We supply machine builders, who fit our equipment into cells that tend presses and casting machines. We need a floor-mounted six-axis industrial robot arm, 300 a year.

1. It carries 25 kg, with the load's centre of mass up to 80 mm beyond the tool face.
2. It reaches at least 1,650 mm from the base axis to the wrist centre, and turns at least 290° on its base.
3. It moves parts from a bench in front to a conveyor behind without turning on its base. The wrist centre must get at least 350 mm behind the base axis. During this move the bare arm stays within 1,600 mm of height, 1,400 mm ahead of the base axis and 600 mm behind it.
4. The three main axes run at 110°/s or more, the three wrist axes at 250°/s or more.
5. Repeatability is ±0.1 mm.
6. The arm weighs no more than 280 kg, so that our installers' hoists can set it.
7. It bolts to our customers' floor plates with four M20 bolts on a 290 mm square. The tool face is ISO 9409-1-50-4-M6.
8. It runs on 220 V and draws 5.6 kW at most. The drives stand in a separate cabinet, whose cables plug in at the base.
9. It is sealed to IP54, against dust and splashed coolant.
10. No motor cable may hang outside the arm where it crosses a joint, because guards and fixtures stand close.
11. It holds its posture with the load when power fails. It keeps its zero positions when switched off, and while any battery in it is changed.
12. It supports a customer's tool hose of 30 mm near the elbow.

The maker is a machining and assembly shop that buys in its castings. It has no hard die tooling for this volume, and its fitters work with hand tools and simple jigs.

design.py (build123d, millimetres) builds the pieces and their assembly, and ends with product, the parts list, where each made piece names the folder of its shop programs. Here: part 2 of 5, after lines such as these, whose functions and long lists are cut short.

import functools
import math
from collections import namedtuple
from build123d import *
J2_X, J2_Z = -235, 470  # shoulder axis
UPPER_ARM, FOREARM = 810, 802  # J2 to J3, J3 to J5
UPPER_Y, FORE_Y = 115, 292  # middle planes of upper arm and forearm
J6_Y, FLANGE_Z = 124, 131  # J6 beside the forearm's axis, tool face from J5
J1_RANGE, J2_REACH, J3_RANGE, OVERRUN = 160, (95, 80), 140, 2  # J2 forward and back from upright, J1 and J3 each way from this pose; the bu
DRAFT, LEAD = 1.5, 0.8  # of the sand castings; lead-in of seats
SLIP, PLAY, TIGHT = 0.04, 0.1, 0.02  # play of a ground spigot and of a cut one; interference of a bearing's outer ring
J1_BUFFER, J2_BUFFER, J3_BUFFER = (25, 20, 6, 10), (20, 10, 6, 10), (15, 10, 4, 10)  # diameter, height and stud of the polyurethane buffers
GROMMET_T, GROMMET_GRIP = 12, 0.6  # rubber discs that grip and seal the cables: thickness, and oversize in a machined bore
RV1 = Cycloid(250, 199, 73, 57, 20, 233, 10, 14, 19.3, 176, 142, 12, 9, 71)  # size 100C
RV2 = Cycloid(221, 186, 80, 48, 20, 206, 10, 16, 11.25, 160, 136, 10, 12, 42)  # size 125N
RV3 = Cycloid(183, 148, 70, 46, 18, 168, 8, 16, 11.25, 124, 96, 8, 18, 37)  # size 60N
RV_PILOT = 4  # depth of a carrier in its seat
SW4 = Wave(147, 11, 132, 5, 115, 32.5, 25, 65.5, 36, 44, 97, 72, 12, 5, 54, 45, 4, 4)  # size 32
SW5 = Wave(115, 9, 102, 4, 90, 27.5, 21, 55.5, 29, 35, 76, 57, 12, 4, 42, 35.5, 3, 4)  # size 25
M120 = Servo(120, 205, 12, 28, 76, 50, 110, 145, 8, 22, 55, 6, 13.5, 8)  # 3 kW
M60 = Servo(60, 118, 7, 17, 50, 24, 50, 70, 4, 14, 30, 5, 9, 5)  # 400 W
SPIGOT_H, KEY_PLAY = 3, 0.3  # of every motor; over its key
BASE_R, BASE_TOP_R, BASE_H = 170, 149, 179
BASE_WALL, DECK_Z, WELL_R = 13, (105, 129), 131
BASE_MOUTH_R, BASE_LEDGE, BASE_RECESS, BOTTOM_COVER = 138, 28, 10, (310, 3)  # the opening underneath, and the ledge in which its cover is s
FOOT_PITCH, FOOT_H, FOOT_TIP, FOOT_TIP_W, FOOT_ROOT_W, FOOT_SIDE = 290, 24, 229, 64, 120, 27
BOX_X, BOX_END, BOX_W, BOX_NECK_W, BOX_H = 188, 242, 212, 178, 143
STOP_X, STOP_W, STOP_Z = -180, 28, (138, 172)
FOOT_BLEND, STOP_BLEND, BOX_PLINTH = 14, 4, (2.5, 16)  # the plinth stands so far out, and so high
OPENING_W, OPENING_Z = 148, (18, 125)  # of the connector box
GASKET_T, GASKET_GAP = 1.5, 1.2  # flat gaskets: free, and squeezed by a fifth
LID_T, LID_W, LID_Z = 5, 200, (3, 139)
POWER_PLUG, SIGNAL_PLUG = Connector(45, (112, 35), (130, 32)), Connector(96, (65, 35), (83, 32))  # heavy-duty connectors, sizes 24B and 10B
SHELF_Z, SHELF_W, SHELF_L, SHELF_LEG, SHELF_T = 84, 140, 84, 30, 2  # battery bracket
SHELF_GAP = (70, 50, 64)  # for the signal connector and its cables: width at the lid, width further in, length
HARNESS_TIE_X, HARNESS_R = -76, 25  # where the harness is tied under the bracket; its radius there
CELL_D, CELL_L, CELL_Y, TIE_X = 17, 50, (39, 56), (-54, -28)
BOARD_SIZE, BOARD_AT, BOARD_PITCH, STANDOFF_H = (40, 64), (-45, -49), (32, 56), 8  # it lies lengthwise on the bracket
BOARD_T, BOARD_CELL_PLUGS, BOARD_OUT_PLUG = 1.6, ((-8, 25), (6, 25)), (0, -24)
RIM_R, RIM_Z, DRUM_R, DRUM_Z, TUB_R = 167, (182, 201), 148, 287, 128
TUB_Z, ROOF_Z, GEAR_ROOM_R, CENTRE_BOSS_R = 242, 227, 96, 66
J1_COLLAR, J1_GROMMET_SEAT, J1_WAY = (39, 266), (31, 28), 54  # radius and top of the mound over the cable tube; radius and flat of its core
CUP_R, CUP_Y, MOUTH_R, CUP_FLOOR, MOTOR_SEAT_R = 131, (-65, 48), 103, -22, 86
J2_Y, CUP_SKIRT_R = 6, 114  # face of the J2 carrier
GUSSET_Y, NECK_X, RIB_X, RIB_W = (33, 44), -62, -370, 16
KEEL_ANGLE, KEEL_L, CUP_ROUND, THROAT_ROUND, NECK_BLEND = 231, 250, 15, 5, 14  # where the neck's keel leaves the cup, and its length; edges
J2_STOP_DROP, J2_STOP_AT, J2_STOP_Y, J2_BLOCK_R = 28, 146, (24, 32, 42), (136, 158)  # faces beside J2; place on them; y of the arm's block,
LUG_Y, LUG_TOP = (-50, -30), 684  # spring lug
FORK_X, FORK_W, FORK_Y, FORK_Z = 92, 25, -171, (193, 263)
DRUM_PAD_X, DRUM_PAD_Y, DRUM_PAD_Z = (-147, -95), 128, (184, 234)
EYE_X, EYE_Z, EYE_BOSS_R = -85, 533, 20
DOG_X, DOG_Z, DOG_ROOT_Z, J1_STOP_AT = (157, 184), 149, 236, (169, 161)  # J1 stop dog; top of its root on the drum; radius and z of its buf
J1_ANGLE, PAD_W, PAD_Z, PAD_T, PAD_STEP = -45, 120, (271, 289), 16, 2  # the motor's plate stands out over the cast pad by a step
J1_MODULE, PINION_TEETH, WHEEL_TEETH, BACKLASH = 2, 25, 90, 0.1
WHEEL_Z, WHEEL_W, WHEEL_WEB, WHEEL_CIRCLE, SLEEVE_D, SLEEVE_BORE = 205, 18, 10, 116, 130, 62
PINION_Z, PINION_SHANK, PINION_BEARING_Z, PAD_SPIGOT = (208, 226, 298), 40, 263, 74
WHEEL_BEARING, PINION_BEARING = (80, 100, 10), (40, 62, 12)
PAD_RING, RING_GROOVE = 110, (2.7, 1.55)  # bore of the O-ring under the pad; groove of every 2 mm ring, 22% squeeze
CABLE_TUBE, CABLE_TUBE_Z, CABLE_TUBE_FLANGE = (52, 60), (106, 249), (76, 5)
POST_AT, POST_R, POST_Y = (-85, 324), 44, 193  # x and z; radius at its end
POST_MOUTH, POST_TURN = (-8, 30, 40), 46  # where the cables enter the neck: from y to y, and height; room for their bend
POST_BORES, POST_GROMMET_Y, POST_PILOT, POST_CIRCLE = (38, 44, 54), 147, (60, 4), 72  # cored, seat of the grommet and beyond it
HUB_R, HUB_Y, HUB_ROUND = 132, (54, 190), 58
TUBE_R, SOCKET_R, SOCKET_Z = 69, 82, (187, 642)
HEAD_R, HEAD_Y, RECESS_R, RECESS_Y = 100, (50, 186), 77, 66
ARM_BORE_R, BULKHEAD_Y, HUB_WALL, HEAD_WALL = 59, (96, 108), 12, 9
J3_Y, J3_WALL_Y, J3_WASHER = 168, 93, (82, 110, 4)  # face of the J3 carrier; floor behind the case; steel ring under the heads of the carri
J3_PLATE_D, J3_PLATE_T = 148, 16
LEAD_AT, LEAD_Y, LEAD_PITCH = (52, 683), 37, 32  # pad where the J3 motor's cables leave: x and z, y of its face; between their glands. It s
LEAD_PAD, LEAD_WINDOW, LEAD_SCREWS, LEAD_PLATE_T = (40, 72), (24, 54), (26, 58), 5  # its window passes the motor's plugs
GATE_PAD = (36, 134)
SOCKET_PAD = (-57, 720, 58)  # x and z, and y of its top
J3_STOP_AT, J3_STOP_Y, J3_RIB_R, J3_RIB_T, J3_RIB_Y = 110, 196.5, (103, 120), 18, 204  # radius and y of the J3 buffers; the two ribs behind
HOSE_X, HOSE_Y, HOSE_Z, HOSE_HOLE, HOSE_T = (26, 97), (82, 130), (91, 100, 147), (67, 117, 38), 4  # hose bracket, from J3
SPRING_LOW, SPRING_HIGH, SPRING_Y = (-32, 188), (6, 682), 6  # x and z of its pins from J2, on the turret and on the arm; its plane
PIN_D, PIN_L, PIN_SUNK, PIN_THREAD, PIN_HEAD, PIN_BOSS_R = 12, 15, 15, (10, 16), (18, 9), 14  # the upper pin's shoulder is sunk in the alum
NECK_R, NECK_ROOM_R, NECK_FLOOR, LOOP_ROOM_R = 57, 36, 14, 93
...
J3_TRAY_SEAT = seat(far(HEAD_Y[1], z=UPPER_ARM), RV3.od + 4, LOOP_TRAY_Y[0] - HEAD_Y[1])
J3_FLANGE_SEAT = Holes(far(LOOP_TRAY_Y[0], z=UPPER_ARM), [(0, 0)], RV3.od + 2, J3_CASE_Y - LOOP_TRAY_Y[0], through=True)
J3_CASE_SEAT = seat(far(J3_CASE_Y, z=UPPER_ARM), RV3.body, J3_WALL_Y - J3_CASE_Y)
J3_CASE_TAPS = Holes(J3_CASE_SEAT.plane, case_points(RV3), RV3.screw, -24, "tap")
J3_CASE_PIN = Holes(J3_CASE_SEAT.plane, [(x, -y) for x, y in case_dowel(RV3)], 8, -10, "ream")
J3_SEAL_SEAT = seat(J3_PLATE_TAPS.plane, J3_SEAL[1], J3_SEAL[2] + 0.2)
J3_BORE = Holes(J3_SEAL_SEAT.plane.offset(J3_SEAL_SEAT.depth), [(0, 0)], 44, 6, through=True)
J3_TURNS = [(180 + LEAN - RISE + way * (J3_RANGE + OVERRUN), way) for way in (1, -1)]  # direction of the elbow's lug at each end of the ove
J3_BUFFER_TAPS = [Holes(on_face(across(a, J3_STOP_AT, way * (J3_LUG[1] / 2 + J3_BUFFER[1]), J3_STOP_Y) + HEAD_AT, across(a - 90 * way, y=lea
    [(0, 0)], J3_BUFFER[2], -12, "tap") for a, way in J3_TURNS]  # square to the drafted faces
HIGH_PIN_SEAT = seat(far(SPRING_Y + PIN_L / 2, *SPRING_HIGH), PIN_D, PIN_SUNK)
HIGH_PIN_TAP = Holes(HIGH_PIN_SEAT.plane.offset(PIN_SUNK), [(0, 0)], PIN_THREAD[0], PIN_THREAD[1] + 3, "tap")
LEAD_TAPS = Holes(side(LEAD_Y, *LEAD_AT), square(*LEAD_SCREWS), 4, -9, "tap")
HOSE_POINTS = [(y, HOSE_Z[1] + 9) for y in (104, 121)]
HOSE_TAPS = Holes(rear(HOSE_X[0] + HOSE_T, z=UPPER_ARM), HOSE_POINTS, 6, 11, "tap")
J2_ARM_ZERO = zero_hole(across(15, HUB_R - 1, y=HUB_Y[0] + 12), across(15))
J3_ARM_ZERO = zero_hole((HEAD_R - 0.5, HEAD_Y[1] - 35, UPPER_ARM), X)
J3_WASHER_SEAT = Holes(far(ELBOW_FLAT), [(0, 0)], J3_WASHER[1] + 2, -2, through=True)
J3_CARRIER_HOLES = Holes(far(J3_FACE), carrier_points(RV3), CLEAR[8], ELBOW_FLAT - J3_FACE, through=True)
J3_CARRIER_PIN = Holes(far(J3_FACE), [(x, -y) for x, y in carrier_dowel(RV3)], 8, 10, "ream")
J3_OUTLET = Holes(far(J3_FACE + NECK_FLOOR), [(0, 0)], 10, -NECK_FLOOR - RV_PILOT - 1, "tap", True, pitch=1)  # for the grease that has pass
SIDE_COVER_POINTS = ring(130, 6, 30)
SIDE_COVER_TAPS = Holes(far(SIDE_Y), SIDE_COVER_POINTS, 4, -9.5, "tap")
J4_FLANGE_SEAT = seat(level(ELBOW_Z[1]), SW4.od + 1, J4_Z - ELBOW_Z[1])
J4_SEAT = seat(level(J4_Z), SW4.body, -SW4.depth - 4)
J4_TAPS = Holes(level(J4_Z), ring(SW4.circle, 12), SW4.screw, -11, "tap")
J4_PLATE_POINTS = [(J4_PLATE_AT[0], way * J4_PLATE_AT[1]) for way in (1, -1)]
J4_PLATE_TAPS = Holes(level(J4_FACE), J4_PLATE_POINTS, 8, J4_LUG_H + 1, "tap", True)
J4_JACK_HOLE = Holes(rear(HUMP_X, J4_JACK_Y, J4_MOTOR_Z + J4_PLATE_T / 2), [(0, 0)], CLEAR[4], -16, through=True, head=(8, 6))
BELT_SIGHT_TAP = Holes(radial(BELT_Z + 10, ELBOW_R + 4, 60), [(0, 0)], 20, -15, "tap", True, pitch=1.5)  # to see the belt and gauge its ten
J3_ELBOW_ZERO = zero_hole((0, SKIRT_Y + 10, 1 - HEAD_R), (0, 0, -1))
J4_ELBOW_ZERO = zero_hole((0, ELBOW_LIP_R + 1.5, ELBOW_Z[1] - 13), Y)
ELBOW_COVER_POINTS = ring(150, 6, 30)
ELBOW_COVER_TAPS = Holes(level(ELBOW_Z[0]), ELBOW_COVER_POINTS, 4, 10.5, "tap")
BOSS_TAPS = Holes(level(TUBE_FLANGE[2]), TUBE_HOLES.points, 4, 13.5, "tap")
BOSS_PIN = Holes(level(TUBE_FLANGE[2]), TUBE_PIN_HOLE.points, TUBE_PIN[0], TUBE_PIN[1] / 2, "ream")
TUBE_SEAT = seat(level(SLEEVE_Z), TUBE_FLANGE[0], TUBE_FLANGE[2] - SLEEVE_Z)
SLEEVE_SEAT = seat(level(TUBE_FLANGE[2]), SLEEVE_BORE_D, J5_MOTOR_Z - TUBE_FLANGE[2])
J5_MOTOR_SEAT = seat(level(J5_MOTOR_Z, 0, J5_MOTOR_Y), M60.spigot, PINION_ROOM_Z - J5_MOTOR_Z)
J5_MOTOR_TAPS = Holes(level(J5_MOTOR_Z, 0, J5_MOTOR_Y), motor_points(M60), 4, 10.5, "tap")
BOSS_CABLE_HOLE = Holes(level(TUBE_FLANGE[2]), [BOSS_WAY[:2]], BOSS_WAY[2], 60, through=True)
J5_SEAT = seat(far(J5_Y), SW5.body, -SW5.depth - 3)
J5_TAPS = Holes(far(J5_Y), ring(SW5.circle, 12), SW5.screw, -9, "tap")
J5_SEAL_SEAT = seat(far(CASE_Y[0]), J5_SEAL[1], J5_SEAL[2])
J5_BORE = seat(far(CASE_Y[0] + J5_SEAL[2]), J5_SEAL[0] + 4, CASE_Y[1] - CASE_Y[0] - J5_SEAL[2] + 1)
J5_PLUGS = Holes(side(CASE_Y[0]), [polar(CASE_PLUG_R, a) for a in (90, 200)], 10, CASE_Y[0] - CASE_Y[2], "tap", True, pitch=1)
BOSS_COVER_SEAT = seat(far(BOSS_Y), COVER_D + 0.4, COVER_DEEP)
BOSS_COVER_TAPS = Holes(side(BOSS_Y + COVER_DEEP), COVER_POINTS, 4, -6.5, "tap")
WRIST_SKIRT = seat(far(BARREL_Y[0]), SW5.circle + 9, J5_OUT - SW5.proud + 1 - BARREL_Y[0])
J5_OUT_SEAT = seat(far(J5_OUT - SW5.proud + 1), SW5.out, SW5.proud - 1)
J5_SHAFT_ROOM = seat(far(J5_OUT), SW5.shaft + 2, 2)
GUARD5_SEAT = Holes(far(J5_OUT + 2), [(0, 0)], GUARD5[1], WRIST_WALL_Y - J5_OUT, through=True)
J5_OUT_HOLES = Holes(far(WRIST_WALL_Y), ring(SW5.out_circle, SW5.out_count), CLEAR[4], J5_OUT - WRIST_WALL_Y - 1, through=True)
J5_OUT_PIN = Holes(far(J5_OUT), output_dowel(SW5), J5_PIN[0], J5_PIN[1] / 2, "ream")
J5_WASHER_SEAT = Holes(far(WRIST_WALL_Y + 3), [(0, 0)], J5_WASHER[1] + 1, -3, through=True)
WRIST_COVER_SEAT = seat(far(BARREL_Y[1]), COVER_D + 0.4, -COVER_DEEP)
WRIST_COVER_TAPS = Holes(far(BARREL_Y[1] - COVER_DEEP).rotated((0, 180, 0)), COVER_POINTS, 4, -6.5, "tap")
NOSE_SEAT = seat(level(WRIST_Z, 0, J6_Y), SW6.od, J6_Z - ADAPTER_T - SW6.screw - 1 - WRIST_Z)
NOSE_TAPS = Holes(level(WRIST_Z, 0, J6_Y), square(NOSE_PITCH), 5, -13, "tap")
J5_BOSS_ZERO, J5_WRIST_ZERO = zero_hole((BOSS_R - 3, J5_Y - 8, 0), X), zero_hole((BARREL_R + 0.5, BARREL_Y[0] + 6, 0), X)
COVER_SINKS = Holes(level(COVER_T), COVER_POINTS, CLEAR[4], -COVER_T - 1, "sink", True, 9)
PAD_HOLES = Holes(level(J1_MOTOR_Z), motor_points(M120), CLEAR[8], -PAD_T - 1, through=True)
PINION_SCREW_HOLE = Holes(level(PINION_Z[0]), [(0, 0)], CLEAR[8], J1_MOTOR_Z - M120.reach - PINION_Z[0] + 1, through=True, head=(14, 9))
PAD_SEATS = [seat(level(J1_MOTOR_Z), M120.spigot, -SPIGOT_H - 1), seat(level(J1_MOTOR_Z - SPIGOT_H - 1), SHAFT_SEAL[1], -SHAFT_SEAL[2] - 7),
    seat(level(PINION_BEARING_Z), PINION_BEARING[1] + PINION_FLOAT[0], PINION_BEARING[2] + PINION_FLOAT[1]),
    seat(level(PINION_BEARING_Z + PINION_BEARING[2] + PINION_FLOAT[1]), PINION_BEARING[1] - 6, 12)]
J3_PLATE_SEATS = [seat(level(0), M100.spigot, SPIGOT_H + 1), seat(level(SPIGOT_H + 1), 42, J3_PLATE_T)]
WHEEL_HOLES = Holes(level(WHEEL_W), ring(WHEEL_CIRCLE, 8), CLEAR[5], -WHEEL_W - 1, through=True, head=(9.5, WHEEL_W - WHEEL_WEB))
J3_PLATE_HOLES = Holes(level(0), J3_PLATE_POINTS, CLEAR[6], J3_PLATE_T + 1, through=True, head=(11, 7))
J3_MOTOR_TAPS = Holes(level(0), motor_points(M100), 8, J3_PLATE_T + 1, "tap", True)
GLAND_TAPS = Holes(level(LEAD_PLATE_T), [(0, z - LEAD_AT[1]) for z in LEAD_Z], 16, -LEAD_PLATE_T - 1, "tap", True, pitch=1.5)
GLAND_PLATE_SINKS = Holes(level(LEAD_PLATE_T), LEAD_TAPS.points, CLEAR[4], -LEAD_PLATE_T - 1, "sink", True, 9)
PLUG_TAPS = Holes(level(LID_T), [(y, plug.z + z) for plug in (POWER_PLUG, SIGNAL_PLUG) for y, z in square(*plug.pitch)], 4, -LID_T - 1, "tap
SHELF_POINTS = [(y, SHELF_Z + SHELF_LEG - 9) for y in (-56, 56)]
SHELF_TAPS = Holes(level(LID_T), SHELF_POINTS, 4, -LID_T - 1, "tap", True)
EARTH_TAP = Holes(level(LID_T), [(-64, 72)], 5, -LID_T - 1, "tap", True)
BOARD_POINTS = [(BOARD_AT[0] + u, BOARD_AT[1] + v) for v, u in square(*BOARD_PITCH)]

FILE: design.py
# Castings: each has an outer body, a room that its core leaves, and the machining
@functools.cache
def base_body():
    with BuildPart() as base:
        cone = spin([(0, 0), (BASE_R, 0), (BASE_TOP_R, BASE_H, 3), (WELL_R + 2, BASE_H, 3), (WELL_R, DECK_Z[1], 6), (0, DECK_Z[1])])
        foot = [(BASE_R - 30, -FOOT_ROOT_W / 2), (FOOT_TIP, -FOOT_TIP_W / 2, 10), (FOOT_TIP, FOOT_TIP_W / 2, 10), (BASE_R - 30, FOOT_ROOT_W / 2)]
        for k in range(4):
            blend(base, cone, soften(extrude(outline(foot, Plane.XY.rotated((0, 0, 45 + 90 * k))), FOOT_H, taper=2, mode=Mode.PRIVATE), Axis.Z, 3), FOOT_BLEND)
        half = [(112, BOX_NECK_W / 2), (BOX_X, BOX_NECK_W / 2, 6), (BOX_X, BOX_W / 2, 10), (BOX_END + 10, BOX_W / 2)]
        box = extrude(outline([(x, -y, *r) for x, y, *r in half] + half[::-1]), BOX_H, taper=DRAFT, mode=Mode.PRIVATE)
        box = box.fillet(3, [e for e in box.edges().group_by(Axis.Z)[-1] if 120 < e.center().X < BOX_END])
        out, high = BOX_PLINTH
        plinth = extrude(outline(oblong(BOX_X - out, BOX_END + 20, -BOX_W / 2 - out, BOX_W / 2 + out, 10 + out)), high, taper=DRAFT, mode=Mode.PRIVATE)
        add((box + soften(plinth, Axis.Z, 2, False)).split(rear(BOX_END), Keep.BOTTOM) - Solid.make_cylinder(WELL_R + 8, BASE_H))  # connector box
        lug = extrude(outline(oblong(STOP_X, -WELL_R - 9, -STOP_W / 2, STOP_W / 2, 4), level(STOP_Z[0])), STOP_Z[1] - STOP_Z[0], taper=DRAFT, mode=Mode.PRIVATE)
        blend(base, cone, soften(soften(lug, Axis.Z, 2, False), -Axis.Z, 2), STOP_BLEND)  # J1 stop lug
    return base.part


@functools.cache
def base_room(past=1):
    """Under the deck and in the connector box"""
    with BuildPart() as room:
        spin([(0, -past), (BASE_MOUTH_R, -past), (BASE_MOUTH_R, BASE_LEDGE, 3), (BASE_R - BASE_WALL - 3, BASE_LEDGE, 6), (BASE_R - BASE_WALL - 12, DECK_Z[0], 10),
            (0, DECK_Z[0])])
        extrude(outline(oblong(-OPENING_W / 2, OPENING_W / 2, BASE_LEDGE, DECK_Z[0] - 4, 10), rear(100)), 70)
        extrude(outline(oblong(-OPENING_W / 2, OPENING_W / 2, *OPENING_Z, 10), rear(BASE_R - 8)), BOX_END - BASE_R + 8 + past)
    return room.part


def make_base():
    with BuildPart() as base:
        add(base_body())
        add(base_room(), mode=Mode.SUBTRACT)
        drill(FLOOR_BOLTS, FLOOR_PINS, J1_CARRIER_SEAT, TUBE_FLANGE_SEAT, CABLE_TUBE_SEAT, J1_CARRIER_HOLES, J1_CARRIER_PIN, LID_TAPS, BASE_EARTH_TAP)
        drill(BOTTOM_SEAT, BOTTOM_TAPS, J1_DRAIN, *J1_GREASE, J1_BASE_ZERO)
    return base.part


def both_ways(points, front, back, mode=Mode.ADD):
    """A turret wall, drafted from the parting at y = 0."""
    if front:
        extrude(outline(points, side(0)), -front, taper=DRAFT, mode=mode)
    if back:
        extrude(outline([(x, -z, *r) for x, z, *r in points], far(0)), back, taper=DRAFT, mode=mode)


def j1_dog():
    """It hangs from the rim, and its root runs up the drum"""
    (inner, outer), rim = DOG_X, RIM_Z[0] + 6
    flank = [(DRUM_R - 4, j1_stop(inner - 3, 1).Y), *((p.X, p.Y) for p in (j1_stop(inner - 3, 1), j1_stop(outer + 3, 1)))]
    with BuildPart() as dog:
        both_ways([(inner, DOG_Z, 3), (outer, DOG_Z, 3), (outer, RIM_Z[1] - 4, 14), (DRUM_R - 4, DOG_ROOT_Z), (DRUM_R - 4, rim), (inner, rim)], -30, 30)
        extrude(outline([*flank, *((x, -y) for x, y in flank[::-1])], level(DOG_Z)), DOG_ROOT_Z - DOG_Z, mode=Mode.INTERSECT)
    return dog.part


def cup_and_neck():
    """One section runs round the shoulder cup and on down the neck, so that they share a face and a round edge."""
    front, back = CUP_Y
    section = outline([(0, front), (CUP_R - lean(front), front, CUP_ROUND), (CUP_R, 0), (CUP_R - lean(back), back, 3), (0, back)],
        Plane(SHOULDER, across(KEEL_ANGLE), across(KEEL_ANGLE + 90)))
    throat, foot = [(-181, 420), (-181, 338, 24), (-150, 303, 30), (-100, 258), (-100, 430)], -118
    with BuildPart() as wall:
        neck = extrude(section, KEEL_L, across(KEEL_ANGLE + 90))
        drum = spin(disc(2 * DRUM_R - 1, RIM_Z[1] - 5, J2_Z - 45))
        fillet([edge for edge in meeting(wall, neck, drum) if edge.center().Z < DRUM_Z], NECK_BLEND)
        extrude(outline(oblong(foot, DRUM_R, RIM_Z[0], J2_Z + 1), side(0)), DRUM_R, both=True, mode=Mode.SUBTRACT)
        extrude(outline([(x, -z, *r) for x, z, *r in [(-181, J2_Z + 1), *throat[1:-1], (-100, J2_Z + 1)]], far(back - 2)), 50, taper=-DRAFT, mode=Mode.SUBTRACT)
        revolve(section, Axis(SHOULDER, Y), 270)
        spin([(0, front - 40), (MOUTH_R + 2, front - 40), (MOUTH_R - 1, CUP_FLOOR + 3, 5), (0, CUP_FLOOR + 3)], SHOULDER, Y, Mode.SUBTRACT)
        way = extrude(outline(throat, side(CUP_FLOOR + 3)), 75, taper=-DRAFT, mode=Mode.SUBTRACT)  # cable way from the tub
        face = wall.faces().filter_by(Plane.XZ).sort_by(Axis.Y)[0]
        fillet([edge for edge in face.edges() if edge.center().Z < J2_Z - 80 and way.distance_to(edge @ 0.5) < 0.01], THROAT_ROUND)
    return wall.part

@functools.cache
def turret_body():
    back, centre = CUP_Y[1], (J2_X, J2_Z)
    keel = polar(CUP_R, KEEL_ANGLE, centre)
    cup = cup_and_neck()
    with BuildPart() as turret:
        collar, top = J1_COLLAR
        drum = spin([(0, RIM_Z[0]), (RV1.od / 2 + 2, RIM_Z[0]), (RV1.od / 2 + 4, RIM_Z[0] + 1), (RIM_R, RIM_Z[0] + 3, 3), (RIM_R, RIM_Z[1] - 3, 6),
            (DRUM_R, RIM_Z[1], 5), (DRUM_R, DRUM_Z, 9), (TUB_R, DRUM_Z, 9), (TUB_R - 1, TUB_Z, 8), (CENTRE_BOSS_R, TUB_Z, 12), (collar, top, 6), (0, top)])  # rim, drum and tub
        extrude(outline(flatted(*J1_GROMMET_SEAT), level(top - GROMMET_T)), GROMMET_T + 1, mode=Mode.SUBTRACT)
        add(cup)
        lug = [(44, 108, 0), (15, LUG_TOP - J2_Z, 14)]
        lug = extrude(outline([*lug, *((-x, z, r) for x, z, r in lug[::-1])], side(LUG_Y[1], J2_X, J2_Z)), LUG_Y[1] - LUG_Y[0], taper=DRAFT, mode=Mode.PRIVATE)
        blend(turret, cup, soften(lug, -Axis.Y, 5), 8)  # spring lug
        web = [(-130, TUB_Z - 5), (NECK_X, TUB_Z - 5)]
        soften(extrude(outline([centre, *web, (NECK_X, J2_Z, 20)], side(0)), -CUP_FLOOR - 3, taper=DRAFT, mode=Mode.PRIVATE), -Axis.Y, THROAT_ROUND)  # web of the neck
        both_ways([centre, *web, (NECK_X, J2_Z, 20)], 0, J2_STOP_Y[0] - 6)
        for top, y in ((J2_Z - J2_STOP_DROP, J2_STOP_Y[2]), (J2_Z - 2 * J2_STOP_DROP, back - 2)):  # its upper step is the rear stop face
            both_ways([(J2_X, top), *web, (NECK_X, top, 12)], 0, y)
        rib = [(keel[0] + 16, keel[1] + 2), (keel[0] + 6, keel[1] - 17, 8), (-156, 222, 8), (-140, 222), (-140, 250)]
        rib = soften(extrude(outline(rib, side(0)), 11, taper=DRAFT, mode=Mode.PRIVATE), -Axis.Y, 4, False)
        add([rib, rib.mirror(Plane.XZ)])  # keel rib
        (x, z), root = SPRING_LOW, CUP_R - 16
        flank = lambda y, x, r, foot: outline([(x - r, z + r, r - 1), (foot, root), (x + r, root), (x + r, z + r, r - 1)], side(y, J2_X, J2_Z))
        loft([flank(SPRING_Y - PIN_L / 2, x, PIN_BOSS_R, x - PIN_BOSS_R - 3), flank(LUG_Y[1] + 6, x, PIN_BOSS_R - 1, x - PIN_BOSS_R - 2),
            flank(LUG_Y[0] + 4, -12, 7, x - 5)], ruled=True)  # the lug's flank runs back into the boss of the spring pin
        stop_face = [(p.X, p.Z) for t in (119, J2_STOP_AT + 15) for p in [across(J2_STOPS[1][0], t, J2_STOP_DROP) + SHOULDER]]
        ledge = [polar(r, a, centre) for r, a in ((166, 226), (166, 250), (122, 262))]
        both_ways([stop_face[0], (*stop_face[1], 3), (*ledge[0], 120), (*ledge[1], 20), ledge[2]], 0, J2_STOP_Y[2])  # ledge under the cup; its end is the front stop face
        both_ways(oblong(RIB_X - 2, RIB_X + 18, J2_Z - 44, J2_Z + 44, 4), 0, RIB_W)  # rib on the cup's front
        extrude(outline(oblong(-1, back, J2_Z - 50, J2_Z + 50), rear(RIB_X)), -3, mode=Mode.SUBTRACT)
        spin([(0, CUP_FLOOR), (MOTOR_SEAT_R, CUP_FLOOR), (MOTOR_SEAT_R + 2, CUP_FLOOR + 4), (0, CUP_FLOOR + 4)], SHOULDER, Y)
        spin([(0, J2_Y + RV_PILOT), (CUP_SKIRT_R, J2_Y + RV_PILOT, 2), (CUP_SKIRT_R + 1, back + 1), (0, back + 1)], SHOULDER, Y, Mode.SUBTRACT)
        extrude(outline([(-240, -330, 4), (-172, -274, 8), (-158, -274, 6), (-158, -354, 5), (-200, -334, 60)], far(back)), 1 - back, taper=DRAFT,
            mode=Mode.SUBTRACT)  # pocket
        gusset = [(NECK_X - 10, TUB_Z - 5), (DRUM_R - 15, TUB_Z - 5), (DRUM_R - 15, DRUM_Z + 18), (NECK_X + 10, J2_Z - 30), (NECK_X - 10, J2_Z - 30)]
        extrude(outline(gusset, side(GUSSET_Y[1])), GUSSET_Y[1] - GUSSET_Y[0])
        spin([(0, GUSSET_Y[1] - 4), (POST_R + lean(POST_Y - GUSSET_Y[1]), GUSSET_Y[1] - 4), (POST_R, POST_Y), (0, POST_Y)], CABLE_ARM.position, Y)  # post for the cables
        spin([(0, J2_Z - 30), (EYE_BOSS_R, J2_Z - 20), (EYE_BOSS_R, EYE_Z), (0, EYE_Z)], (EYE_X, 0, 0))
        both_ways([(J2_X + 122, J2_Z - 10), (EYE_X, J2_Z - 10), (EYE_X, EYE_Z - 8), (J2_X + 110, EYE_Z - 8)], -9, 9)  # web of the eye bolt's boss
        for x in (-FORK_X, FORK_X):  # fork lugs
            lug = extrude(outline(oblong(x - FORK_W / 2 - 2, x + FORK_W / 2 + 2, *FORK_Z, 13), side(-98)), -FORK_Y - 98, taper=DRAFT, mode=Mode.PRIVATE)
            blend(turret, drum, soften(lug, -Axis.Y, 3), 4)
        both_ways(oblong(*DRUM_PAD_X, *DRUM_PAD_Z, 8), 0, DRUM_PAD_Y)  # pad on the drum's far front
        spin(disc(86, RIM_Z[1] - 5, PAD_Z[0] + 1), (*J1_AT, 0))  # pinion housing
        extrude(outline(PAD_OUTLINE, level(PAD_Z[0], *J1_AT)), PAD_Z[1] - PAD_Z[0])
        add(j1_dog())
    return turret.part


@functools.cache
def gear_room(past=1):
    """For the J1 gears, and the way of the cables"""
    with BuildPart() as room:
        spin([(0, RIM_Z[0] - past), (GEAR_ROOM_R, RIM_Z[0] - past), (GEAR_ROOM_R - 1, ROOF_Z - 1, 2), (WHEEL_BEARING[1] / 2 + 8, ROOF_Z - 1),
            (WHEEL_BEARING[1] / 2 + 7, ROOF_Z), (0, ROOF_Z)])
        spin([(0, PINION_Z[0] - 2), (30, PINION_Z[0] - 2, 1.5), (31, PINION_BEARING_Z), (0, PINION_BEARING_Z)], (*J1_AT, 0))
        spin(disc(J1_WAY, ROOF_Z - 1, J1_COLLAR[1] - 1))
    return room.part


@functools.cache
def post_room(past=1):
    """The cables' way from the tub into the neck, and along the post"""
    (x, z), (near, back, high), (cored, _, wide) = POST_AT, POST_MOUTH, POST_BORES
    with BuildPart() as room:
        extrude(outline(oblong(near, back, z - high / 2, z + high / 2, 12), rear(NECK_X + past)), x - POST_TURN / 2 - NECK_X - past)
        spin([(0, back - 12), (cored / 2, back - 12), (cored / 2, POST_GROMMET_Y), (wide / 2, POST_GROMMET_Y), (wide / 2, POST_Y + past), (0, POST_Y + past)], (x, 0, z), Y)
    return room.part


def make_turret():
    with BuildPart() as turret:
        add(turret_body())
        add([gear_room(), post_room()], mode=Mode.SUBTRACT)
        drill(J1_CASE_SEAT, J1_CASE_TAPS, J1_CASE_PIN, WHEEL_BEARING_SEAT, WHEEL_RELIEF_SEAT, TUBE_SEAL_SEAT, TURRET_BORE, PAD_SEAT, J1_MOTOR_TAPS)
        drill(J2_MOTOR_SEAT, J2_SEAL_SEAT, J2_BORE, J2_MOTOR_TAPS, J2_CARRIER_HOLES, J2_CARRIER_SEAT, J2_CARRIER_PIN, LOW_PIN_TAP)
        drill(POST_SEAT, POST_GROMMET_SEAT, POST_TAPS)
        drill(J1_PLUGS, J1_SIDE_PLUG, TUB_DRAIN, EYE_TAP, *J1_BUFFER_TAPS, *J2_BUFFER_TAPS, *J2_GREASE, J1_TURRET_ZERO, J2_TURRET_ZERO)
    return turret.part


def oval(z, half_x, half_y):
    """A section of the upper arm."""
    return level(z, 0, UPPER_Y) * Face(Wire.make_ellipse(half_x, half_y, Plane.XY))


def j2_block():
    """Each flank lies square on a buffer at the end of the overrun."""
    flank = [across(J2_REACH[1] + OVERRUN, t, J2_BUFFER[1] - J2_STOP_DROP - lean(J2_BLOCK_Y)) for t in J2_BLOCK_R]
    right = [(0, J2_BLOCK_R[0] + 2, J2_BLOCK_R[0]), *((p.X, p.Z, 2) for p in flank)]
    return [*right, *((-x, z, r) for x, z, r in right[:0:-1])]


def j3_rib(turn, way):
    """Its flank carries a buffer that the elbow's lug meets."""
    aside = J3_LUG[1] / 2 + J3_BUFFER[1] + lean(J3_RIB_Y - J3_STOP_Y)
    return [(p.X, p.Z, r) for t, thick, r in ((HEAD_R - 16, 0, 0), (J3_RIB_R[1], 0, 2), (J3_RIB_R[1] - 4, J3_RIB_T, 6), (HEAD_R - 16, J3_RIB_T, 0))
        for p in [across(turn, t, way * (aside + thick))]]


@functools.cache
def upper_arm_body():
    low, high = SOCKET_Z
    with BuildPart() as arm:
        hub = spin([(0, 0), (HUB_R - lean(UPPER_Y), 0), (HUB_R, UPPER_Y, 200), (HUB_R - 2, HUB_Y[1], HUB_ROUND), (0, HUB_Y[1])], axis=Y)
        socket = loft([oval(20, 112, 52), oval(80, 104, 68), oval(135, 93, 78), oval(low - 3, 86, SOCKET_R - 1)])
        blend(arm, hub, socket, 70)
        loft([oval(low - 3, 86, SOCKET_R - 1), oval(low, 83, SOCKET_R - 4), oval(low + 2, TUBE_R - 1, TUBE_R - 2)], ruled=True)
        spin(disc(2 * TUBE_R, low - 5, high + 5), (0, UPPER_Y, 0))
        loft([oval(high - 2, TUBE_R - 1, TUBE_R - 2), oval(high, SOCKET_R - 3, SOCKET_R - 4), oval(high + 3, SOCKET_R, SOCKET_R - 1)], ruled=True)
        socket = loft([oval(high + 3, SOCKET_R, SOCKET_R - 1), oval(high + 55, SOCKET_R + 1, SOCKET_R - 6), oval(high + 110, SOCKET_R + 2, 62),
            oval(UPPER_ARM, 86, 48)])
        head = spin([(0, HEAD_Y[0]), (HEAD_R - lean(UPPER_Y - HEAD_Y[0]), HEAD_Y[0], 14), (HEAD_R, UPPER_Y, 200), (HEAD_R - lean(62), UPPER_Y + 90),
            (0, UPPER_Y + 90)], HEAD_AT, Y)
        blend(arm, head, socket, 30)
        face = SPRING_Y + PIN_L / 2
        boss = spin([(0, face), (PIN_BOSS_R, face), (PIN_BOSS_R + 7, 60), (0, 60)], (SPRING_HIGH[0], 0, SPRING_HIGH[1]), Y)  # boss of the spring pin
        blend(arm, socket, boss, 8)
        extrude(outline(LEAD_OUTLINE, side(LEAD_Y, *LEAD_AT)), LEAD_Y - UPPER_Y + 20, taper=-DRAFT)  # pad of the gland plate
        x, z, y = SOCKET_PAD
        blend(arm, socket, spin([(0, y), (7, y, 3), (10, y + 26), (0, y + 26)], (x, 0, z), Y), 6)  # pad on the socket
        spin(disc(GATE_PAD[0], HUB_R - 8, GATE_PAD[1]), (0, UPPER_Y, 0), X)  # takes the gate
        face, near, back = HOSE_X[0] + HOSE_T, HOSE_Y[0] + 12, HOSE_Y[1]
        lug = [(face, near), (face + 19, near, 3), (face + 20, UPPER_Y), (face + 19, back, 3), (face, back)]
        extrude(outline(lug, level(UPPER_ARM + 80)), HOSE_Z[1] - 62)  # lug of the hose bracket
        rib = [polar(r, a) for r, a in ((120, 222), (141, 224), (141, 232), (120, 234))]
        extrude(outline(rib, side(UPPER_Y)), UPPER_Y - HUB_Y[0] - 2, taper=DRAFT)  # rib on the hub; it runs back to the parting
        spin([(0, -1), (HUB_R + 50, -1), (HUB_R + 38, J2_STOP_Y[2] + 3, 12), (HUB_R + 5, HUB_Y[0], 3), (0, HUB_Y[0])], axis=Y,
            mode=Mode.SUBTRACT)  # clears the cup and its buffers
        spin([(0, 20), (RECESS_R + 2, 20), (RECESS_R, RECESS_Y), (0, RECESS_Y)], HEAD_AT, Y, Mode.SUBTRACT)
        spin([(0, HUB_Y[0] - 1), (RV2.body / 2 - 3, HUB_Y[0] - 1), (RV2.body / 2 - 5, BULKHEAD_Y[0], 5), (0, BULKHEAD_Y[0])], axis=Y, mode=Mode.SUBTRACT)  # J2 gear room
        spin([(0, HEAD_Y[1]), (J3_LUG[0] + 4, HEAD_Y[1]), (J3_LUG[0] + 40, 210), (0, 210)], HEAD_AT, Y, Mode.SUBTRACT)
        extrude(outline(j2_block(), side(J2_BLOCK_Y)), J2_BLOCK_Y - J2_STOP_Y[0], taper=DRAFT)  # meets the J2 buffers
        for turn, way in J3_TURNS:
            extrude(outline(j3_rib(turn, way), side(J3_RIB_Y, z=UPPER_ARM)), J3_RIB_Y - UPPER_Y, taper=-DRAFT)
    return arm.part


@functools.cache
def upper_arm_room(past=1):
    """From the hub's mouth to the gland plate's window and the J3 reducer's room"""
    (wide, high), skirt, case = BAND_SEAT, RV3.od / 2 - 2, RV3.body / 2 - 3
    with BuildPart() as room:
        spin([(0, 60), (ARM_BORE_R, 60), (ARM_BORE_R, UPPER_ARM - 85, 12), (0, UPPER_ARM - 85)], (0, UPPER_Y, 0))
        extrude(outline(LEAD_OPENING, side(UPPER_Y, *LEAD_AT)), UPPER_Y - LEAD_Y + past)
        spin([(0, 0), (HUB_R + 80, 0), (HUB_R + 80, HUB_Y[0]), (HUB_R + 24, HUB_Y[0] + 14), (HUB_R - 6, HUB_Y[0] + 14), (HUB_R - 6, BULKHEAD_Y[1] - 10),
            (RV2.body / 2 + 10, BULKHEAD_Y[1]), (0, BULKHEAD_Y[1])], axis=Y, mode=Mode.SUBTRACT)
        spin(disc(2 * (HEAD_R + HEAD_WALL), 56, 200), HEAD_AT, Y, Mode.SUBTRACT)
        spin([(0, J3_WALL_Y + 3), (case, J3_WALL_Y + 3, 3), (case, J3_CASE_Y + 3), (skirt, J3_CASE_Y + 3, 2), (skirt, HEAD_Y[1] + past), (0, HEAD_Y[1] + past)], HEAD_AT, Y)
        ramp = [(UPPER_Y, 610), (UPPER_Y + ARM_BORE_R - 6, 610), (LOOP_Y + high / 2, ENTRY_Z - 30, 30), (LOOP_Y + high / 2, ENTRY_Z - GROMMET_T), (UPPER_Y, ENTRY_Z - GROMMET_T)]
        extrude(outline(ramp, rear(0)), wide / 2, both=True)
        way = [(wide / 2, ENTRY_Z - 20), (wide / 2, ENTRY_Z + 26), (-wide, ENTRY_Z + 26), (-wide, ENTRY_Z + 20), (-wide / 2, ENTRY_Z + 10, 16), (-wide / 2, ENTRY_Z - 20)]
        extrude(outline(way, side(LOOP_Y)), high / 2, both=True)
        spin([(0, BULKHEAD_Y[1]), (HUB_R - 13, BULKHEAD_Y[1], 8), (HUB_R - 15, HUB_Y[1] - HUB_WALL, HUB_ROUND - HUB_WALL),
            (COVER_MOUTH / 2, HUB_Y[1] - HUB_WALL), (COVER_MOUTH / 2 + 0.5, HUB_Y[1] + past), (0, HUB_Y[1] + past)], axis=Y)
    return room.part


def make_upper_arm():
    with BuildPart() as arm:
        add(upper_arm_body())
        add(upper_arm_room(), mode=Mode.SUBTRACT)
        drill(J2_CASE_SEAT, J2_CASE_TAPS, J2_CASE_PIN, BULKHEAD_PLUGS, HUB_SEAL_SEAT, LEAD_TAPS, HIGH_PIN_SEAT, HIGH_PIN_TAP, HOSE_TAPS)
        drill(J3_PLATE_SEAT, J3_PLATE_TAPS, J3_END_FACE, J3_TRAY_SEAT, J3_FLANGE_SEAT, J3_CASE_SEAT, J3_CASE_TAPS, J3_CASE_PIN, J3_SEAL_SEAT, J3_BORE)
        drill(*J3_BUFFER_TAPS, *J2_OUTLET, *J3_GREASE, J2_ARM_ZERO, J3_ARM_ZERO)
    return arm.part


def swollen(z, r, swell):
    """A section of the elbow housing: a circle that swells toward +x, over the J4 motor."""
    radius = lambda a: r + swell * math.cos(math.pi / 2 * min(abs(a) / HUMP_SPREAD, 1)) ** 2
    return Face(Wire([Edge.make_spline([(*polar(radius(a), a), z) for a in range(-180, 180, 15)], periodic=True, parameters=list(range(25)))]))


J3_RING_SEAT = annulus(sum(J3_RING) - J3_RING_GROOVE[0], sum(J3_RING) + J3_RING_GROOVE[0], SKIRT_Y - 1, SKIRT_Y + J3_RING_GROOVE[1])


@functools.cache
def elbow_body():
    with BuildPart() as elbow:
        barrel = loft([swollen(*row) for row in ELBOW_ROWS])
        y, z, x = HUMP_PAD
        blend(elbow, barrel, spin([(0, HUMP_X - 6), (11, HUMP_X - 6), (8, x, 3), (0, x)], (0, y, z), X), 4)  # pad on the hump
        boss = spin([(0, SKIRT_Y), (HEAD_R, SKIRT_Y), (HEAD_R, LOOP_FLOOR + 22, 16), (55, -8), (0, -8)], axis=Y)
        blend(elbow, barrel, boss, 10)
        blend(elbow, barrel, spin([(0, 10), (SIDE_COVER[0] / 2, 10), (SIDE_COVER[0] / 2, SIDE_Y), (0, SIDE_Y)], axis=Y), 1.5)
        reach, wide, back = J3_LUG
        lug = extrude(outline(oblong(SKIRT_Y + back, 6 - ELBOW_R, HEAD_R - 4, reach, 4), rear(0)), wide / 2, taper=DRAFT, mode=Mode.PRIVATE)
        add([lug, lug.mirror(Plane.YZ)])
        spin(annulus(2 * NECK_R, 2 * LOOP_ROOM_R, SKIRT_Y - 1, LOOP_FLOOR), axis=Y, mode=Mode.SUBTRACT)  # room of the band
        pilot = (RV3.hole - PLAY) / 2
        spin([(0, J3_FACE - RV_PILOT), (pilot - LEAD, J3_FACE - RV_PILOT), (pilot, J3_FACE - RV_PILOT + LEAD), (pilot, J3_FACE), (NECK_R, J3_FACE), (NECK_R, SKIRT_Y),
            (0, SKIRT_Y)], axis=Y)  # neck
    return elbow.part


def j4_pads(stock=0):
    pads = [oblong(J4_LUG_X[0] + 4, J4_LUG_X[1] - 4, *sorted(way * y for y in J4_LUG_Y), 2) for way in (1, -1)]
    return [Solid.extrude(outline(pad, level(J4_FACE - stock)), (0, 0, J4_PAD_H + stock)) for pad in pads]


@functools.cache
def elbow_room(past=1):
    """For the J4 motor and its belt, the J3 carrier screws and the band"""
    (back, front), end, (wide, high) = ELBOW_Z, J4_Z - SW4.depth - 2, BAND_SEAT
    with BuildPart() as room:
        loft([swollen(z, r - ELBOW_R + ELBOW_BORE_R, swell + 2 * (swell > HUMP_H - 3)) for z, r, swell in ELBOW_ROWS])
        split(bisect_by=level(back + 12))
        split(bisect_by=level(end), keep=Keep.BOTTOM)
        split(bisect_by=far(ELBOW_FLAT))
        extrude(outline(oblong(LOOP_EXIT_X - high, LOOP_EXIT_X + 3 * high, ELBOW_FLAT - 1, EXIT_Y + GROMMET_T, 2), level(back)), wide / 2 + 6 - LOOP_R - back,
            mode=Mode.SUBTRACT)  # pad round the band's grommet
        spin([(0, J3_FACE + NECK_FLOOR), (NECK_ROOM_R, J3_FACE + NECK_FLOOR, 5), (NECK_ROOM_R, ELBOW_FLAT), (SIDE_MOUTH_R, ELBOW_FLAT), (SIDE_MOUTH_R, SIDE_Y + past),
            (0, SIDE_Y + past)], axis=Y)
        extrude(outline([(u, v, 3) for u, v in square(high, wide)], far(EXIT_Y, LOOP_EXIT_X, -LOOP_R)), GROMMET_T + 1)
        left, right, low = LOOP_EXIT_X - high / 2 + 1, LOOP_EXIT_X + high / 2 - 1, LOOP_FLOOR - LOOP_PLAY - 1
        way = [(left - 17, low), (right, low), (right, EXIT_Y + 1), (left, EXIT_Y + 1), (left, LOOP_FLOOR + 1, 14), (left - 17, LOOP_FLOOR + 1)]
        extrude(outline(way, level(-LOOP_R)), BAND_SLOT[0] / 2, both=True)
        for way in (1, -1):  # lugs of the motor plate
            lug = oblong(*J4_LUG_X, *sorted((way * J4_LUG_Y[0], way * ELBOW_R)), 4)
            extrude(outline(lug, level(J4_FACE + J4_PAD_H)), J4_LUG_H - J4_PAD_H, mode=Mode.SUBTRACT)
        add(j4_pads(), mode=Mode.SUBTRACT)
        spin(disc(2 * ELBOW_MOUTH_R, back - past, back + 13))
        spin(disc(SW4.body - 6, end - 1, front + past))
    return room.part

def make_elbow_housing():
    with BuildPart() as elbow:
        add(elbow_body())
        add(elbow_room(), mode=Mode.SUBTRACT)
        spin(J3_RING_SEAT, axis=Y, mode=Mode.SUBTRACT)
        drill(J3_WASHER_SEAT, J3_CARRIER_HOLES, J3_CARRIER_PIN, J3_OUTLET, J4_FLANGE_SEAT, J4_SEAT, J4_TAPS, J4_PLATE_TAPS, J4_JACK_HOLE, ELBOW_COVER_TAPS)
        drill(BELT_SIGHT_TAP, SIDE_COVER_TAPS, J3_ELBOW_ZERO, J4_ELBOW_ZERO)
    return elbow.part


def cheek(z, r, flat, y):
    """A section of the wrist boss: flats at -y and y, joined by oval ends."""
    quarter = [(flat, y), (flat + 0.55 * (r - flat), y), (r, 0.55 * y), (r, 0)]
    arcs = [Edge.make_bezier(*[(a * u, b * v, z) for u, v in quarter[::way]]) for a, b, way in ((1, -1, 1), (1, 1, -1), (-1, 1, 1), (-1, -1, -1))]
    return Face(Wire([*arcs[:2], Edge.make_line((flat, y, z), (-flat, y, z)), *arcs[2:], Edge.make_line((-flat, -y, z), (flat, -y, z))]))


@functools.cache
def wrist_boss_body():
    with BuildPart() as boss:
        nose = cheek(0, BOSS_R, BOSS_FLAT, -BOSS_Y)
        revolve(nose.split(rear(0)), Axis.Y, -180)
        loft([nose, cheek(-18, BOSS_R, BOSS_FLAT - 1, -BOSS_Y), cheek(-36, BOSS_R, 39, -BOSS_Y), cheek(-54, BOSS_R, 20, -BOSS_Y),
            cheek(-72, SLEEVE_R - 0.5, 5, SLEEVE_R), cheek(SLEEVE_Z + 14, SLEEVE_R, 1, SLEEVE_R)])
        loft([cheek(SLEEVE_Z + 14, SLEEVE_R, 1, SLEEVE_R), cheek(SLEEVE_Z, SLEEVE_R - 1, 1, SLEEVE_R - 1)])
        spin([(0, J5_Y), (BARREL_R + 3, J5_Y), (BARREL_R + 3 + lean(30), J5_Y + 30), (0, J5_Y + 30)], axis=Y, mode=Mode.SUBTRACT)  # the wrist body turns here
        extrude(outline(oblong(-80, 80, -80, 36), far(J5_Y)), 30, taper=-DRAFT, mode=Mode.SUBTRACT)
    return boss.part


@functools.cache
def bevel_room(past=1):
    """The closed case of the bevel gears"""
    with BuildPart() as room:
        spin([(0, CASE_Y[1]), (CASE_END_R, CASE_Y[1], 3), (CASE_R, CASE_Y[2], 6), (CASE_R, J5_Y - SW5.depth), (SW5.body / 2 - 3, J5_Y - SW5.depth),
            (SW5.body / 2 - 2.5, J5_Y + past), (0, J5_Y + past)], axis=Y)
    return room.part


@functools.cache
def boss_cable_room(past=1):
    """Round the gear case and under the cover"""
    (ceiling, floor), (end, _, foot), case = CABLE_ROOM_Y, CASE_Y, CASE_R + CASE_WALL
    with BuildPart() as room:
        spin([(0, BOSS_Y - past), (COVER_MOUTH / 2 + 0.5, BOSS_Y - past), (COVER_MOUTH / 2, ceiling), (BOSS_ROOM_R - 2, ceiling, 12), (BOSS_ROOM_R + 1, floor, 4),
            (case, floor, 4), (case, foot - 3, 8), (CASE_END_R + 2, end), (0, end)], axis=Y)
        spin(disc(M60.spigot + 2 * CASE_WALL, J5_MOTOR_Z, PINION_ROOM_Z + CASE_WALL), (0, J5_MOTOR_Y, 0), mode=Mode.SUBTRACT)  # sleeve round the pinion
        for x, z in J5_PLUGS.points:
            spin(disc(PLUG_BOSS_D, end, foot), (x, 0, z), Y, Mode.SUBTRACT)
        for x, z in COVER_POINTS:
            spin(disc(11, ceiling - 1, ceiling + 6), (x, 0, z), Y, Mode.SUBTRACT)
    return room.part


def make_wrist_boss():
    with BuildPart() as boss:
        add(wrist_boss_body())
        add([bevel_room(), boss_cable_room()], mode=Mode.SUBTRACT)
        drill(TUBE_SEAT, SLEEVE_SEAT, J5_MOTOR_SEAT, J5_MOTOR_TAPS, BOSS_CABLE_HOLE, J5_SEAT, J5_TAPS, BOSS_COVER_SEAT, BOSS_COVER_TAPS, BOSS_TAPS, BOSS_PIN)
        drill(J5_SEAL_SEAT, J5_BORE, J5_PLUGS, J5_BOSS_ZERO)
    return boss.part


def wrist_section(z, half, near, far_side):
    """Its near side is drafted from the parting at x = 0."""
    y = WRIST_W / 2
    return outline([(half, lean(half) - y, near), (half, y, far_side), (-half, y, far_side), (-half, lean(half) - y, near), (0, -y)], level(z, 0, J6_Y))


@functools.cache
def wrist_body_body():
    """Round about J5, with one flank from there to the nose."""
    sections = [wrist_section(*row) for row in WRIST_FLANK]
    with BuildPart() as body:
        revolve(sections[0].split(rear(0)), Axis.Y, 180)
        loft(sections)
        spin(disc(2 * BARREL_R, BARREL_Y[0], J6_Y - WRIST_W / 2 + 14), axis=Y)
    return body.part


@functools.cache
def wrist_body_room(past=1):
    """For the J6 motor"""
    floor, back = J5_WASHER_SEAT.plane.origin.Y, BARREL_Y[1]
    with BuildPart() as room:
        spin([(0, floor), (BARREL_ROOM_R, floor, 6), (BARREL_ROOM_R - 1, back - 17, 5), (COVER_MOUTH / 2, back - 17), (COVER_MOUTH / 2, back + past),
            (0, back + past)], axis=Y)
        spin(disc(2 * WRIST_ROOM_R, 0, WRIST_Z + past), (0, J6_Y, 0))
    return room.part


def make_wrist_body():
    with BuildPart() as body:
        add(wrist_body_body())
        add(wrist_body_room(), mode=Mode.SUBTRACT)
        drill(WRIST_SKIRT, J5_OUT_SEAT, J5_SHAFT_ROOM, GUARD5_SEAT, J5_OUT_HOLES, WRIST_COVER_SEAT, WRIST_COVER_TAPS, NOSE_SEAT, NOSE_TAPS, J5_WRIST_ZERO)
        drill(J5_WASHER_SEAT, J5_OUT_PIN)
    return body.part


# Gears
def spur(module, teeth):
    """Involute teeth, the first on +x."""
    pitch, base = module * teeth / 2, module * teeth / 2 * math.cos(math.radians(20))
    involute = lambda r: math.degrees(math.tan(math.acos(base / r)) - math.acos(base / r))
    half = lambda r: math.degrees((math.pi * module / 2 - BACKLASH) / 2 / pitch) + involute(pitch) - involute(max(r, base))
    root, tip = pitch - 1.25 * module, pitch + module
    radii = [root + (tip - root) * k / 5 for k in range(6)]
    edges = []
    for k in range(teeth):
        a = 360 * k / teeth
        up, down = ([Vector(polar(r, a + way * half(r))) for r in radii] for way in (-1, 1))
        edges += [Edge.make_spline(up), Edge.make_three_point_arc(up[-1], polar(tip, a), down[-1]), Edge.make_spline(down[::-1]),
            Edge.make_three_point_arc(down[0], polar(root, a + 180 / teeth), polar(root, a + 360 / teeth - half(root)))]
    return Face(Wire(edges))


def keyway(motor, plane=Plane.XY):
    return outline(oblong(0, motor.key_top + KEY_PLAY, -motor.key / 2, motor.key / 2), plane)


PINION_FLOOR = J1_MOTOR_Z - M120.reach
PINION_SHAFT = [(PINION_SHANK / 2 - 1, PINION_Z[2]), (PINION_SHANK / 2, PINION_Z[2] - 3), (PINION_SHANK / 2, PINION_BEARING_Z), (22, PINION_BEARING_Z),
    (22, PINION_Z[1])]
KEYWAY_RELIEF = (14.5, PINION_FLOOR + 8, PINION_FLOOR + 15)  # groove into which the keyway's tool runs out: radius, from and to


def make_j1_pinion():
    low, top_of_teeth, top = PINION_Z
    with BuildPart() as pinion:
        extrude(level(low) * spur(J1_MODULE, PINION_TEETH), top_of_teeth - low)
        spin([(0, top), *PINION_SHAFT, (0, top_of_teeth)])
        drill(seat(level(top), M120.shaft, PINION_FLOOR - top), PINION_SCREW_HOLE)
        spin(disc(2 * KEYWAY_RELIEF[0], *KEYWAY_RELIEF[1:]), mode=Mode.SUBTRACT)
        extrude(keyway(M120, level(top)), KEYWAY_RELIEF[2] - top, mode=Mode.SUBTRACT)
    return pinion.part


WHEEL_SHOULDER = ROOF_Z - WHEEL_Z
WHEEL_TOP = WHEEL_SHOULDER + WHEEL_BEARING[2] - 0.5
WHEEL_HUB = [(WHEEL_BEARING[0] / 2 - 1, WHEEL_TOP), (WHEEL_BEARING[0] / 2, WHEEL_TOP - 1), (WHEEL_BEARING[0] / 2, WHEEL_SHOULDER),
    (WHEEL_BEARING[0] / 2 + 3, WHEEL_SHOULDER), (WHEEL_BEARING[0] / 2 + 3, WHEEL_W, 1.2), (WHEEL_BEARING[0] / 2 + 6, WHEEL_W)]
WHEEL_SEAT = seat(level(0), RV1.hole - 1, WHEEL_TOP + 1)


def make_j1_centre_gear():
    with BuildPart() as wheel:
        extrude(spur(J1_MODULE, WHEEL_TEETH), WHEEL_W)
        spin([(0, WHEEL_TOP), *WHEEL_HUB, (0, WHEEL_W)])
        drill(WHEEL_SEAT, WHEEL_HOLES)
    return wheel.part


def make_j1_motor_pad():
    with BuildPart() as pad:
        extrude(outline(PAD_PLATE, level(PAD_Z[1])), PAD_T)
        spin(disc(PAD_SPIGOT - PLAY, PINION_BEARING_Z, PAD_Z[1] + 1, LEAD))
        spin(ring_groove(PAD_RING, PAD_Z[1], PAD_Z[1] + RING_GROOVE[1]), mode=Mode.SUBTRACT)
        drill(*PAD_SEATS, PAD_HOLES)
    return pad.part


def cable_tube_profiles():
    """Outside from the top and from the foot; mouth at the top and at the foot."""
    (bore, outside), (low, top), (flange, thick) = CABLE_TUBE, CABLE_TUBE_Z, CABLE_TUBE_FLANGE
    r, tight = outside / 2, outside / 2 + 0.04
    return ([(r - 1, top), (r, top - 3), (r, J1_Z - 0.5), (flange / 2, J1_Z - 0.5), (flange / 2, J1_Z - thick)],
        [(r - 1, low), (tight, low + 2), (tight, J1_Z - thick)], [(bore / 2 + 1, top), (bore / 2, top - 1)], [(bore / 2 + 1, low), (bore / 2, low + 1)])


def make_j1_cable_tube():
    upper, lower, upper_mouth, lower_mouth = cable_tube_profiles()
    with BuildPart() as tube:
        spin(upper + lower[::-1] + lower_mouth + upper_mouth[::-1])
    return tube.part


def make_j3_motor_plate():
    with BuildPart() as plate:
        spin(disc(J3_PLATE_D - PLAY, 0, J3_PLATE_T, LEAD))
        drill(*J3_PLATE_SEATS, J3_PLATE_HOLES, J3_MOTOR_TAPS)
    return plate.part


def make_round_cover():
    with BuildPart() as cover:
        spin(disc(COVER_D, 0, COVER_T))
        drill(COVER_SINKS)
    return cover.part


def circles(points, d):
    return [Pos(p) * Face(Wire.make_circle(d / 2)) for p in points]


def make_cover_gasket():
    with BuildPart() as gasket:
        spin(annulus(COVER_MOUTH, COVER_D, 0, GASKET_T))
        extrude(circles(COVER_POINTS, CLEAR[4]), GASKET_T, mode=Mode.SUBTRACT)
    return gasket.part


def bolted_disc(d, thick, points, window=0, screw=4):
    with BuildPart() as plate:
        spin(annulus(window, d, 0, thick))
        extrude(circles(points, CLEAR[screw]), thick, mode=Mode.SUBTRACT)
    return plate.part


def make_elbow_cover():
    return bolted_disc(*ELBOW_COVER, ELBOW_COVER_POINTS)


def make_elbow_gasket():
    return bolted_disc(ELBOW_COVER[0], GASKET_T, ELBOW_COVER_POINTS, 2 * ELBOW_MOUTH_R)


def make_side_cover():
    return bolted_disc(*SIDE_COVER, SIDE_COVER_POINTS)


def make_side_gasket():
    return bolted_disc(SIDE_COVER[0], GASKET_T, SIDE_COVER_POINTS, 2 * SIDE_MOUTH_R)


def make_bottom_cover():
    return bolted_disc(*BOTTOM_COVER, BOTTOM_POINTS, screw=BOTTOM_TAPS.d)


def make_bottom_gasket():
    return bolted_disc(BOTTOM_COVER[0], GASKET_T, BOTTOM_POINTS, 2 * BASE_MOUTH_R, BOTTOM_TAPS.d)


LID_OUTLINE = oblong(-LID_W / 2, LID_W / 2, *LID_Z, 6)
PLUG_WINDOWS = [[(y, plug.z + z, 2) for y, z in square(*plug.cut)] for plug in (POWER_PLUG, SIGNAL_PLUG)]
GASKET_WINDOW = oblong(-OPENING_W / 2, OPENING_W / 2, *OPENING_Z, 10)


def make_connector_plate():
    with BuildPart() as lid:
        extrude(outline(LID_OUTLINE), LID_T)
        extrude([*map(outline, PLUG_WINDOWS), *circles(LID_POINTS, CLEAR[5])], LID_T, mode=Mode.SUBTRACT)
        drill(PLUG_TAPS, SHELF_TAPS, EARTH_TAP)
    return lid.part


def make_box_gasket():
    with BuildPart() as gasket:
        extrude(outline(LID_OUTLINE), GASKET_T)
        extrude([outline(GASKET_WINDOW), *circles(LID_POINTS, CLEAR[5])], GASKET_T, mode=Mode.SUBTRACT)
    return gasket.part


def tie_slots(x, y0, y1):
    """For a tie round what lies between y0 and y1."""
    return [oblong(x - 3, x + 3, y - 1.5, y + 1.5) for y in (y0 - 0.6, y1 + 0.6)]


def mirrored(half):
    """An outline that is symmetric about x, from its corners at +y."""
    return [*half, *((x, -y, *r) for x, y, *r in half[::-1])]


# A sheet under z = 0 whose ends at x = 0 are bent up into legs: its outline and cut-outs from above, and its screws' size and places (y, z) in the legs
Bracket = namedtuple("Bracket", "t leg plan cutouts screw points")
SHELF_BRACKET = Bracket(SHELF_T, SHELF_LEG, mirrored([(-SHELF_L, SHELF_W / 2, 3), (0, SHELF_W / 2), (0, SHELF_GAP[0] / 2), (-9, SHELF_GAP[0] / 2, 3),
    (-19, SHELF_GAP[1] / 2, 3), (-SHELF_GAP[2], SHELF_GAP[1] / 2, 5)]),
    [*(slot for x in TIE_X for slot in tie_slots(x, CELL_Y[0] - CELL_D / 2, CELL_Y[1] + CELL_D / 2)), *tie_slots(HARNESS_TIE_X, -HARNESS_R, HARNESS_R),
    *(circle(p, CLEAR[3]) for p in BOARD_POINTS)], 4, [(y, z - SHELF_Z) for y, z in SHELF_POINTS])
LOOM_TIE_X, LOOM_EAR_Y = LOOM_TIE_Z - J4_MOTOR_Z, [J4_PLATE_AT[1] + way * LOOM_EAR / 2 for way in (-1, 1)]
LOOM_BRACKET = Bracket(LOOM_T, J4_PLATE_AT[0] + LOOM_R + LOOM_EAR / 2, mirrored([(LOOM_TIE_X - 10, 18, 6), (-26, LOOM_EAR_Y[1], 6), (0, LOOM_EAR_Y[1]),
    (0, LOOM_EAR_Y[0]), (-18, LOOM_EAR_Y[0], 6)]), tie_slots(LOOM_TIE_X, -LOOM_R, LOOM_R), 8, [(y, x + LOOM_R) for x, y in J4_PLATE_POINTS])


def angle_bracket(bracket):
    t, leg = bracket.t, bracket.leg
    end, half = min(p[0] for p in bracket.plan), max(abs(p[1]) for p in bracket.plan)
    with BuildPart() as sheet:
        extrude(outline([(end, -t), (0, -t, 2 * t), (0, leg), (-t, leg), (-t, 0, t), (end, 0)], side(0)), half, both=True)
        extrude(outline(bracket.plan, level(-t)), leg + t, mode=Mode.INTERSECT)
        for cutout in bracket.cutouts:
            extrude(outline(cutout), -t, mode=Mode.SUBTRACT)
        drill(Holes(rear(0), bracket.points, CLEAR[bracket.screw], -t - 1, through=True))
    return sheet.part


def make_battery_bracket():
    return angle_bracket(SHELF_BRACKET)


def make_loom_bracket():
    """Its ears lie under the screws of the J4 motor plate"""
    return angle_bracket(LOOM_BRACKET)


def make_gland_plate():
    """It stays on the J3 motor's cables, whose plugs pass the window under it"""
    with BuildPart() as plate:
        extrude(outline(LEAD_OUTLINE), LEAD_PLATE_T)
        drill(GLAND_TAPS, GLAND_PLATE_SINKS)
    return plate.part


def make_battery_board():
    with BuildPart() as board:
        Box(*BOARD_SIZE, BOARD_T, align=(Align.CENTER, Align.CENTER, Align.MIN))
        extrude(circles(square(*BOARD_PITCH), 3.2), BOARD_T, mode=Mode.SUBTRACT)
    return board.part


HOSE_FRONT = [(HOSE_X[0] + 14, HOSE_Z[1]), (HOSE_X[0] + 23, HOSE_Z[0]), (HOSE_X[1], HOSE_Z[0], 10), (HOSE_X[1], HOSE_Z[2], 10)]


def make_hose_bracket():
    (x0, x1), (y0, y1), (low, foot, top), t = HOSE_X, HOSE_Y, HOSE_Z, HOSE_T
    with BuildPart() as bracket:
        extrude(outline([(x1, y0), (x0, y0, 2 * t), (x0, y1), (x0 + t, y1), (x0 + t, y0 + t, t), (x1, y0 + t)], level(low)), top - low)
        extrude(outline([(x0, foot), *HOSE_FRONT, (x0, top)], side(y1)), y1 - y0, mode=Mode.INTERSECT)
        drill(Holes(side(y0), [HOSE_HOLE[:2]], HOSE_HOLE[2], -t - 1, through=True), Holes(rear(x0), HOSE_POINTS, CLEAR[6], t + 1, through=True))
    return bracket.part


J3_WASHER_HOLES = Holes(level(J3_WASHER[2]), carrier_points(RV3), CLEAR[8], -J3_WASHER[2] - 1, through=True)
J5_WASHER_HOLES = Holes(level(J5_WASHER[2]), J5_OUT_HOLES.points, CLEAR[4], -J5_WASHER[2] - 1, through=True)


def washer_ring(size, holes):
    with BuildPart() as washer:
        spin(annulus(*size[:2], 0, size[2]))
        drill(holes)
    return washer.part


def make_j3_washer_ring():
    return washer_ring(J3_WASHER, J3_WASHER_HOLES)


def make_j5_washer_ring():
    return washer_ring(J5_WASHER, J5_WASHER_HOLES)


TRAY_R = J3_TRAY_SEAT.d / 2 + 0.045
TRAY_OUTSIDE = [(TRAY_R - LEAD, LOOP_TRAY_Y[0]), (TRAY_R, LOOP_TRAY_Y[0] + LEAD), (TRAY_R, LOOP_TRAY_Y[1])]
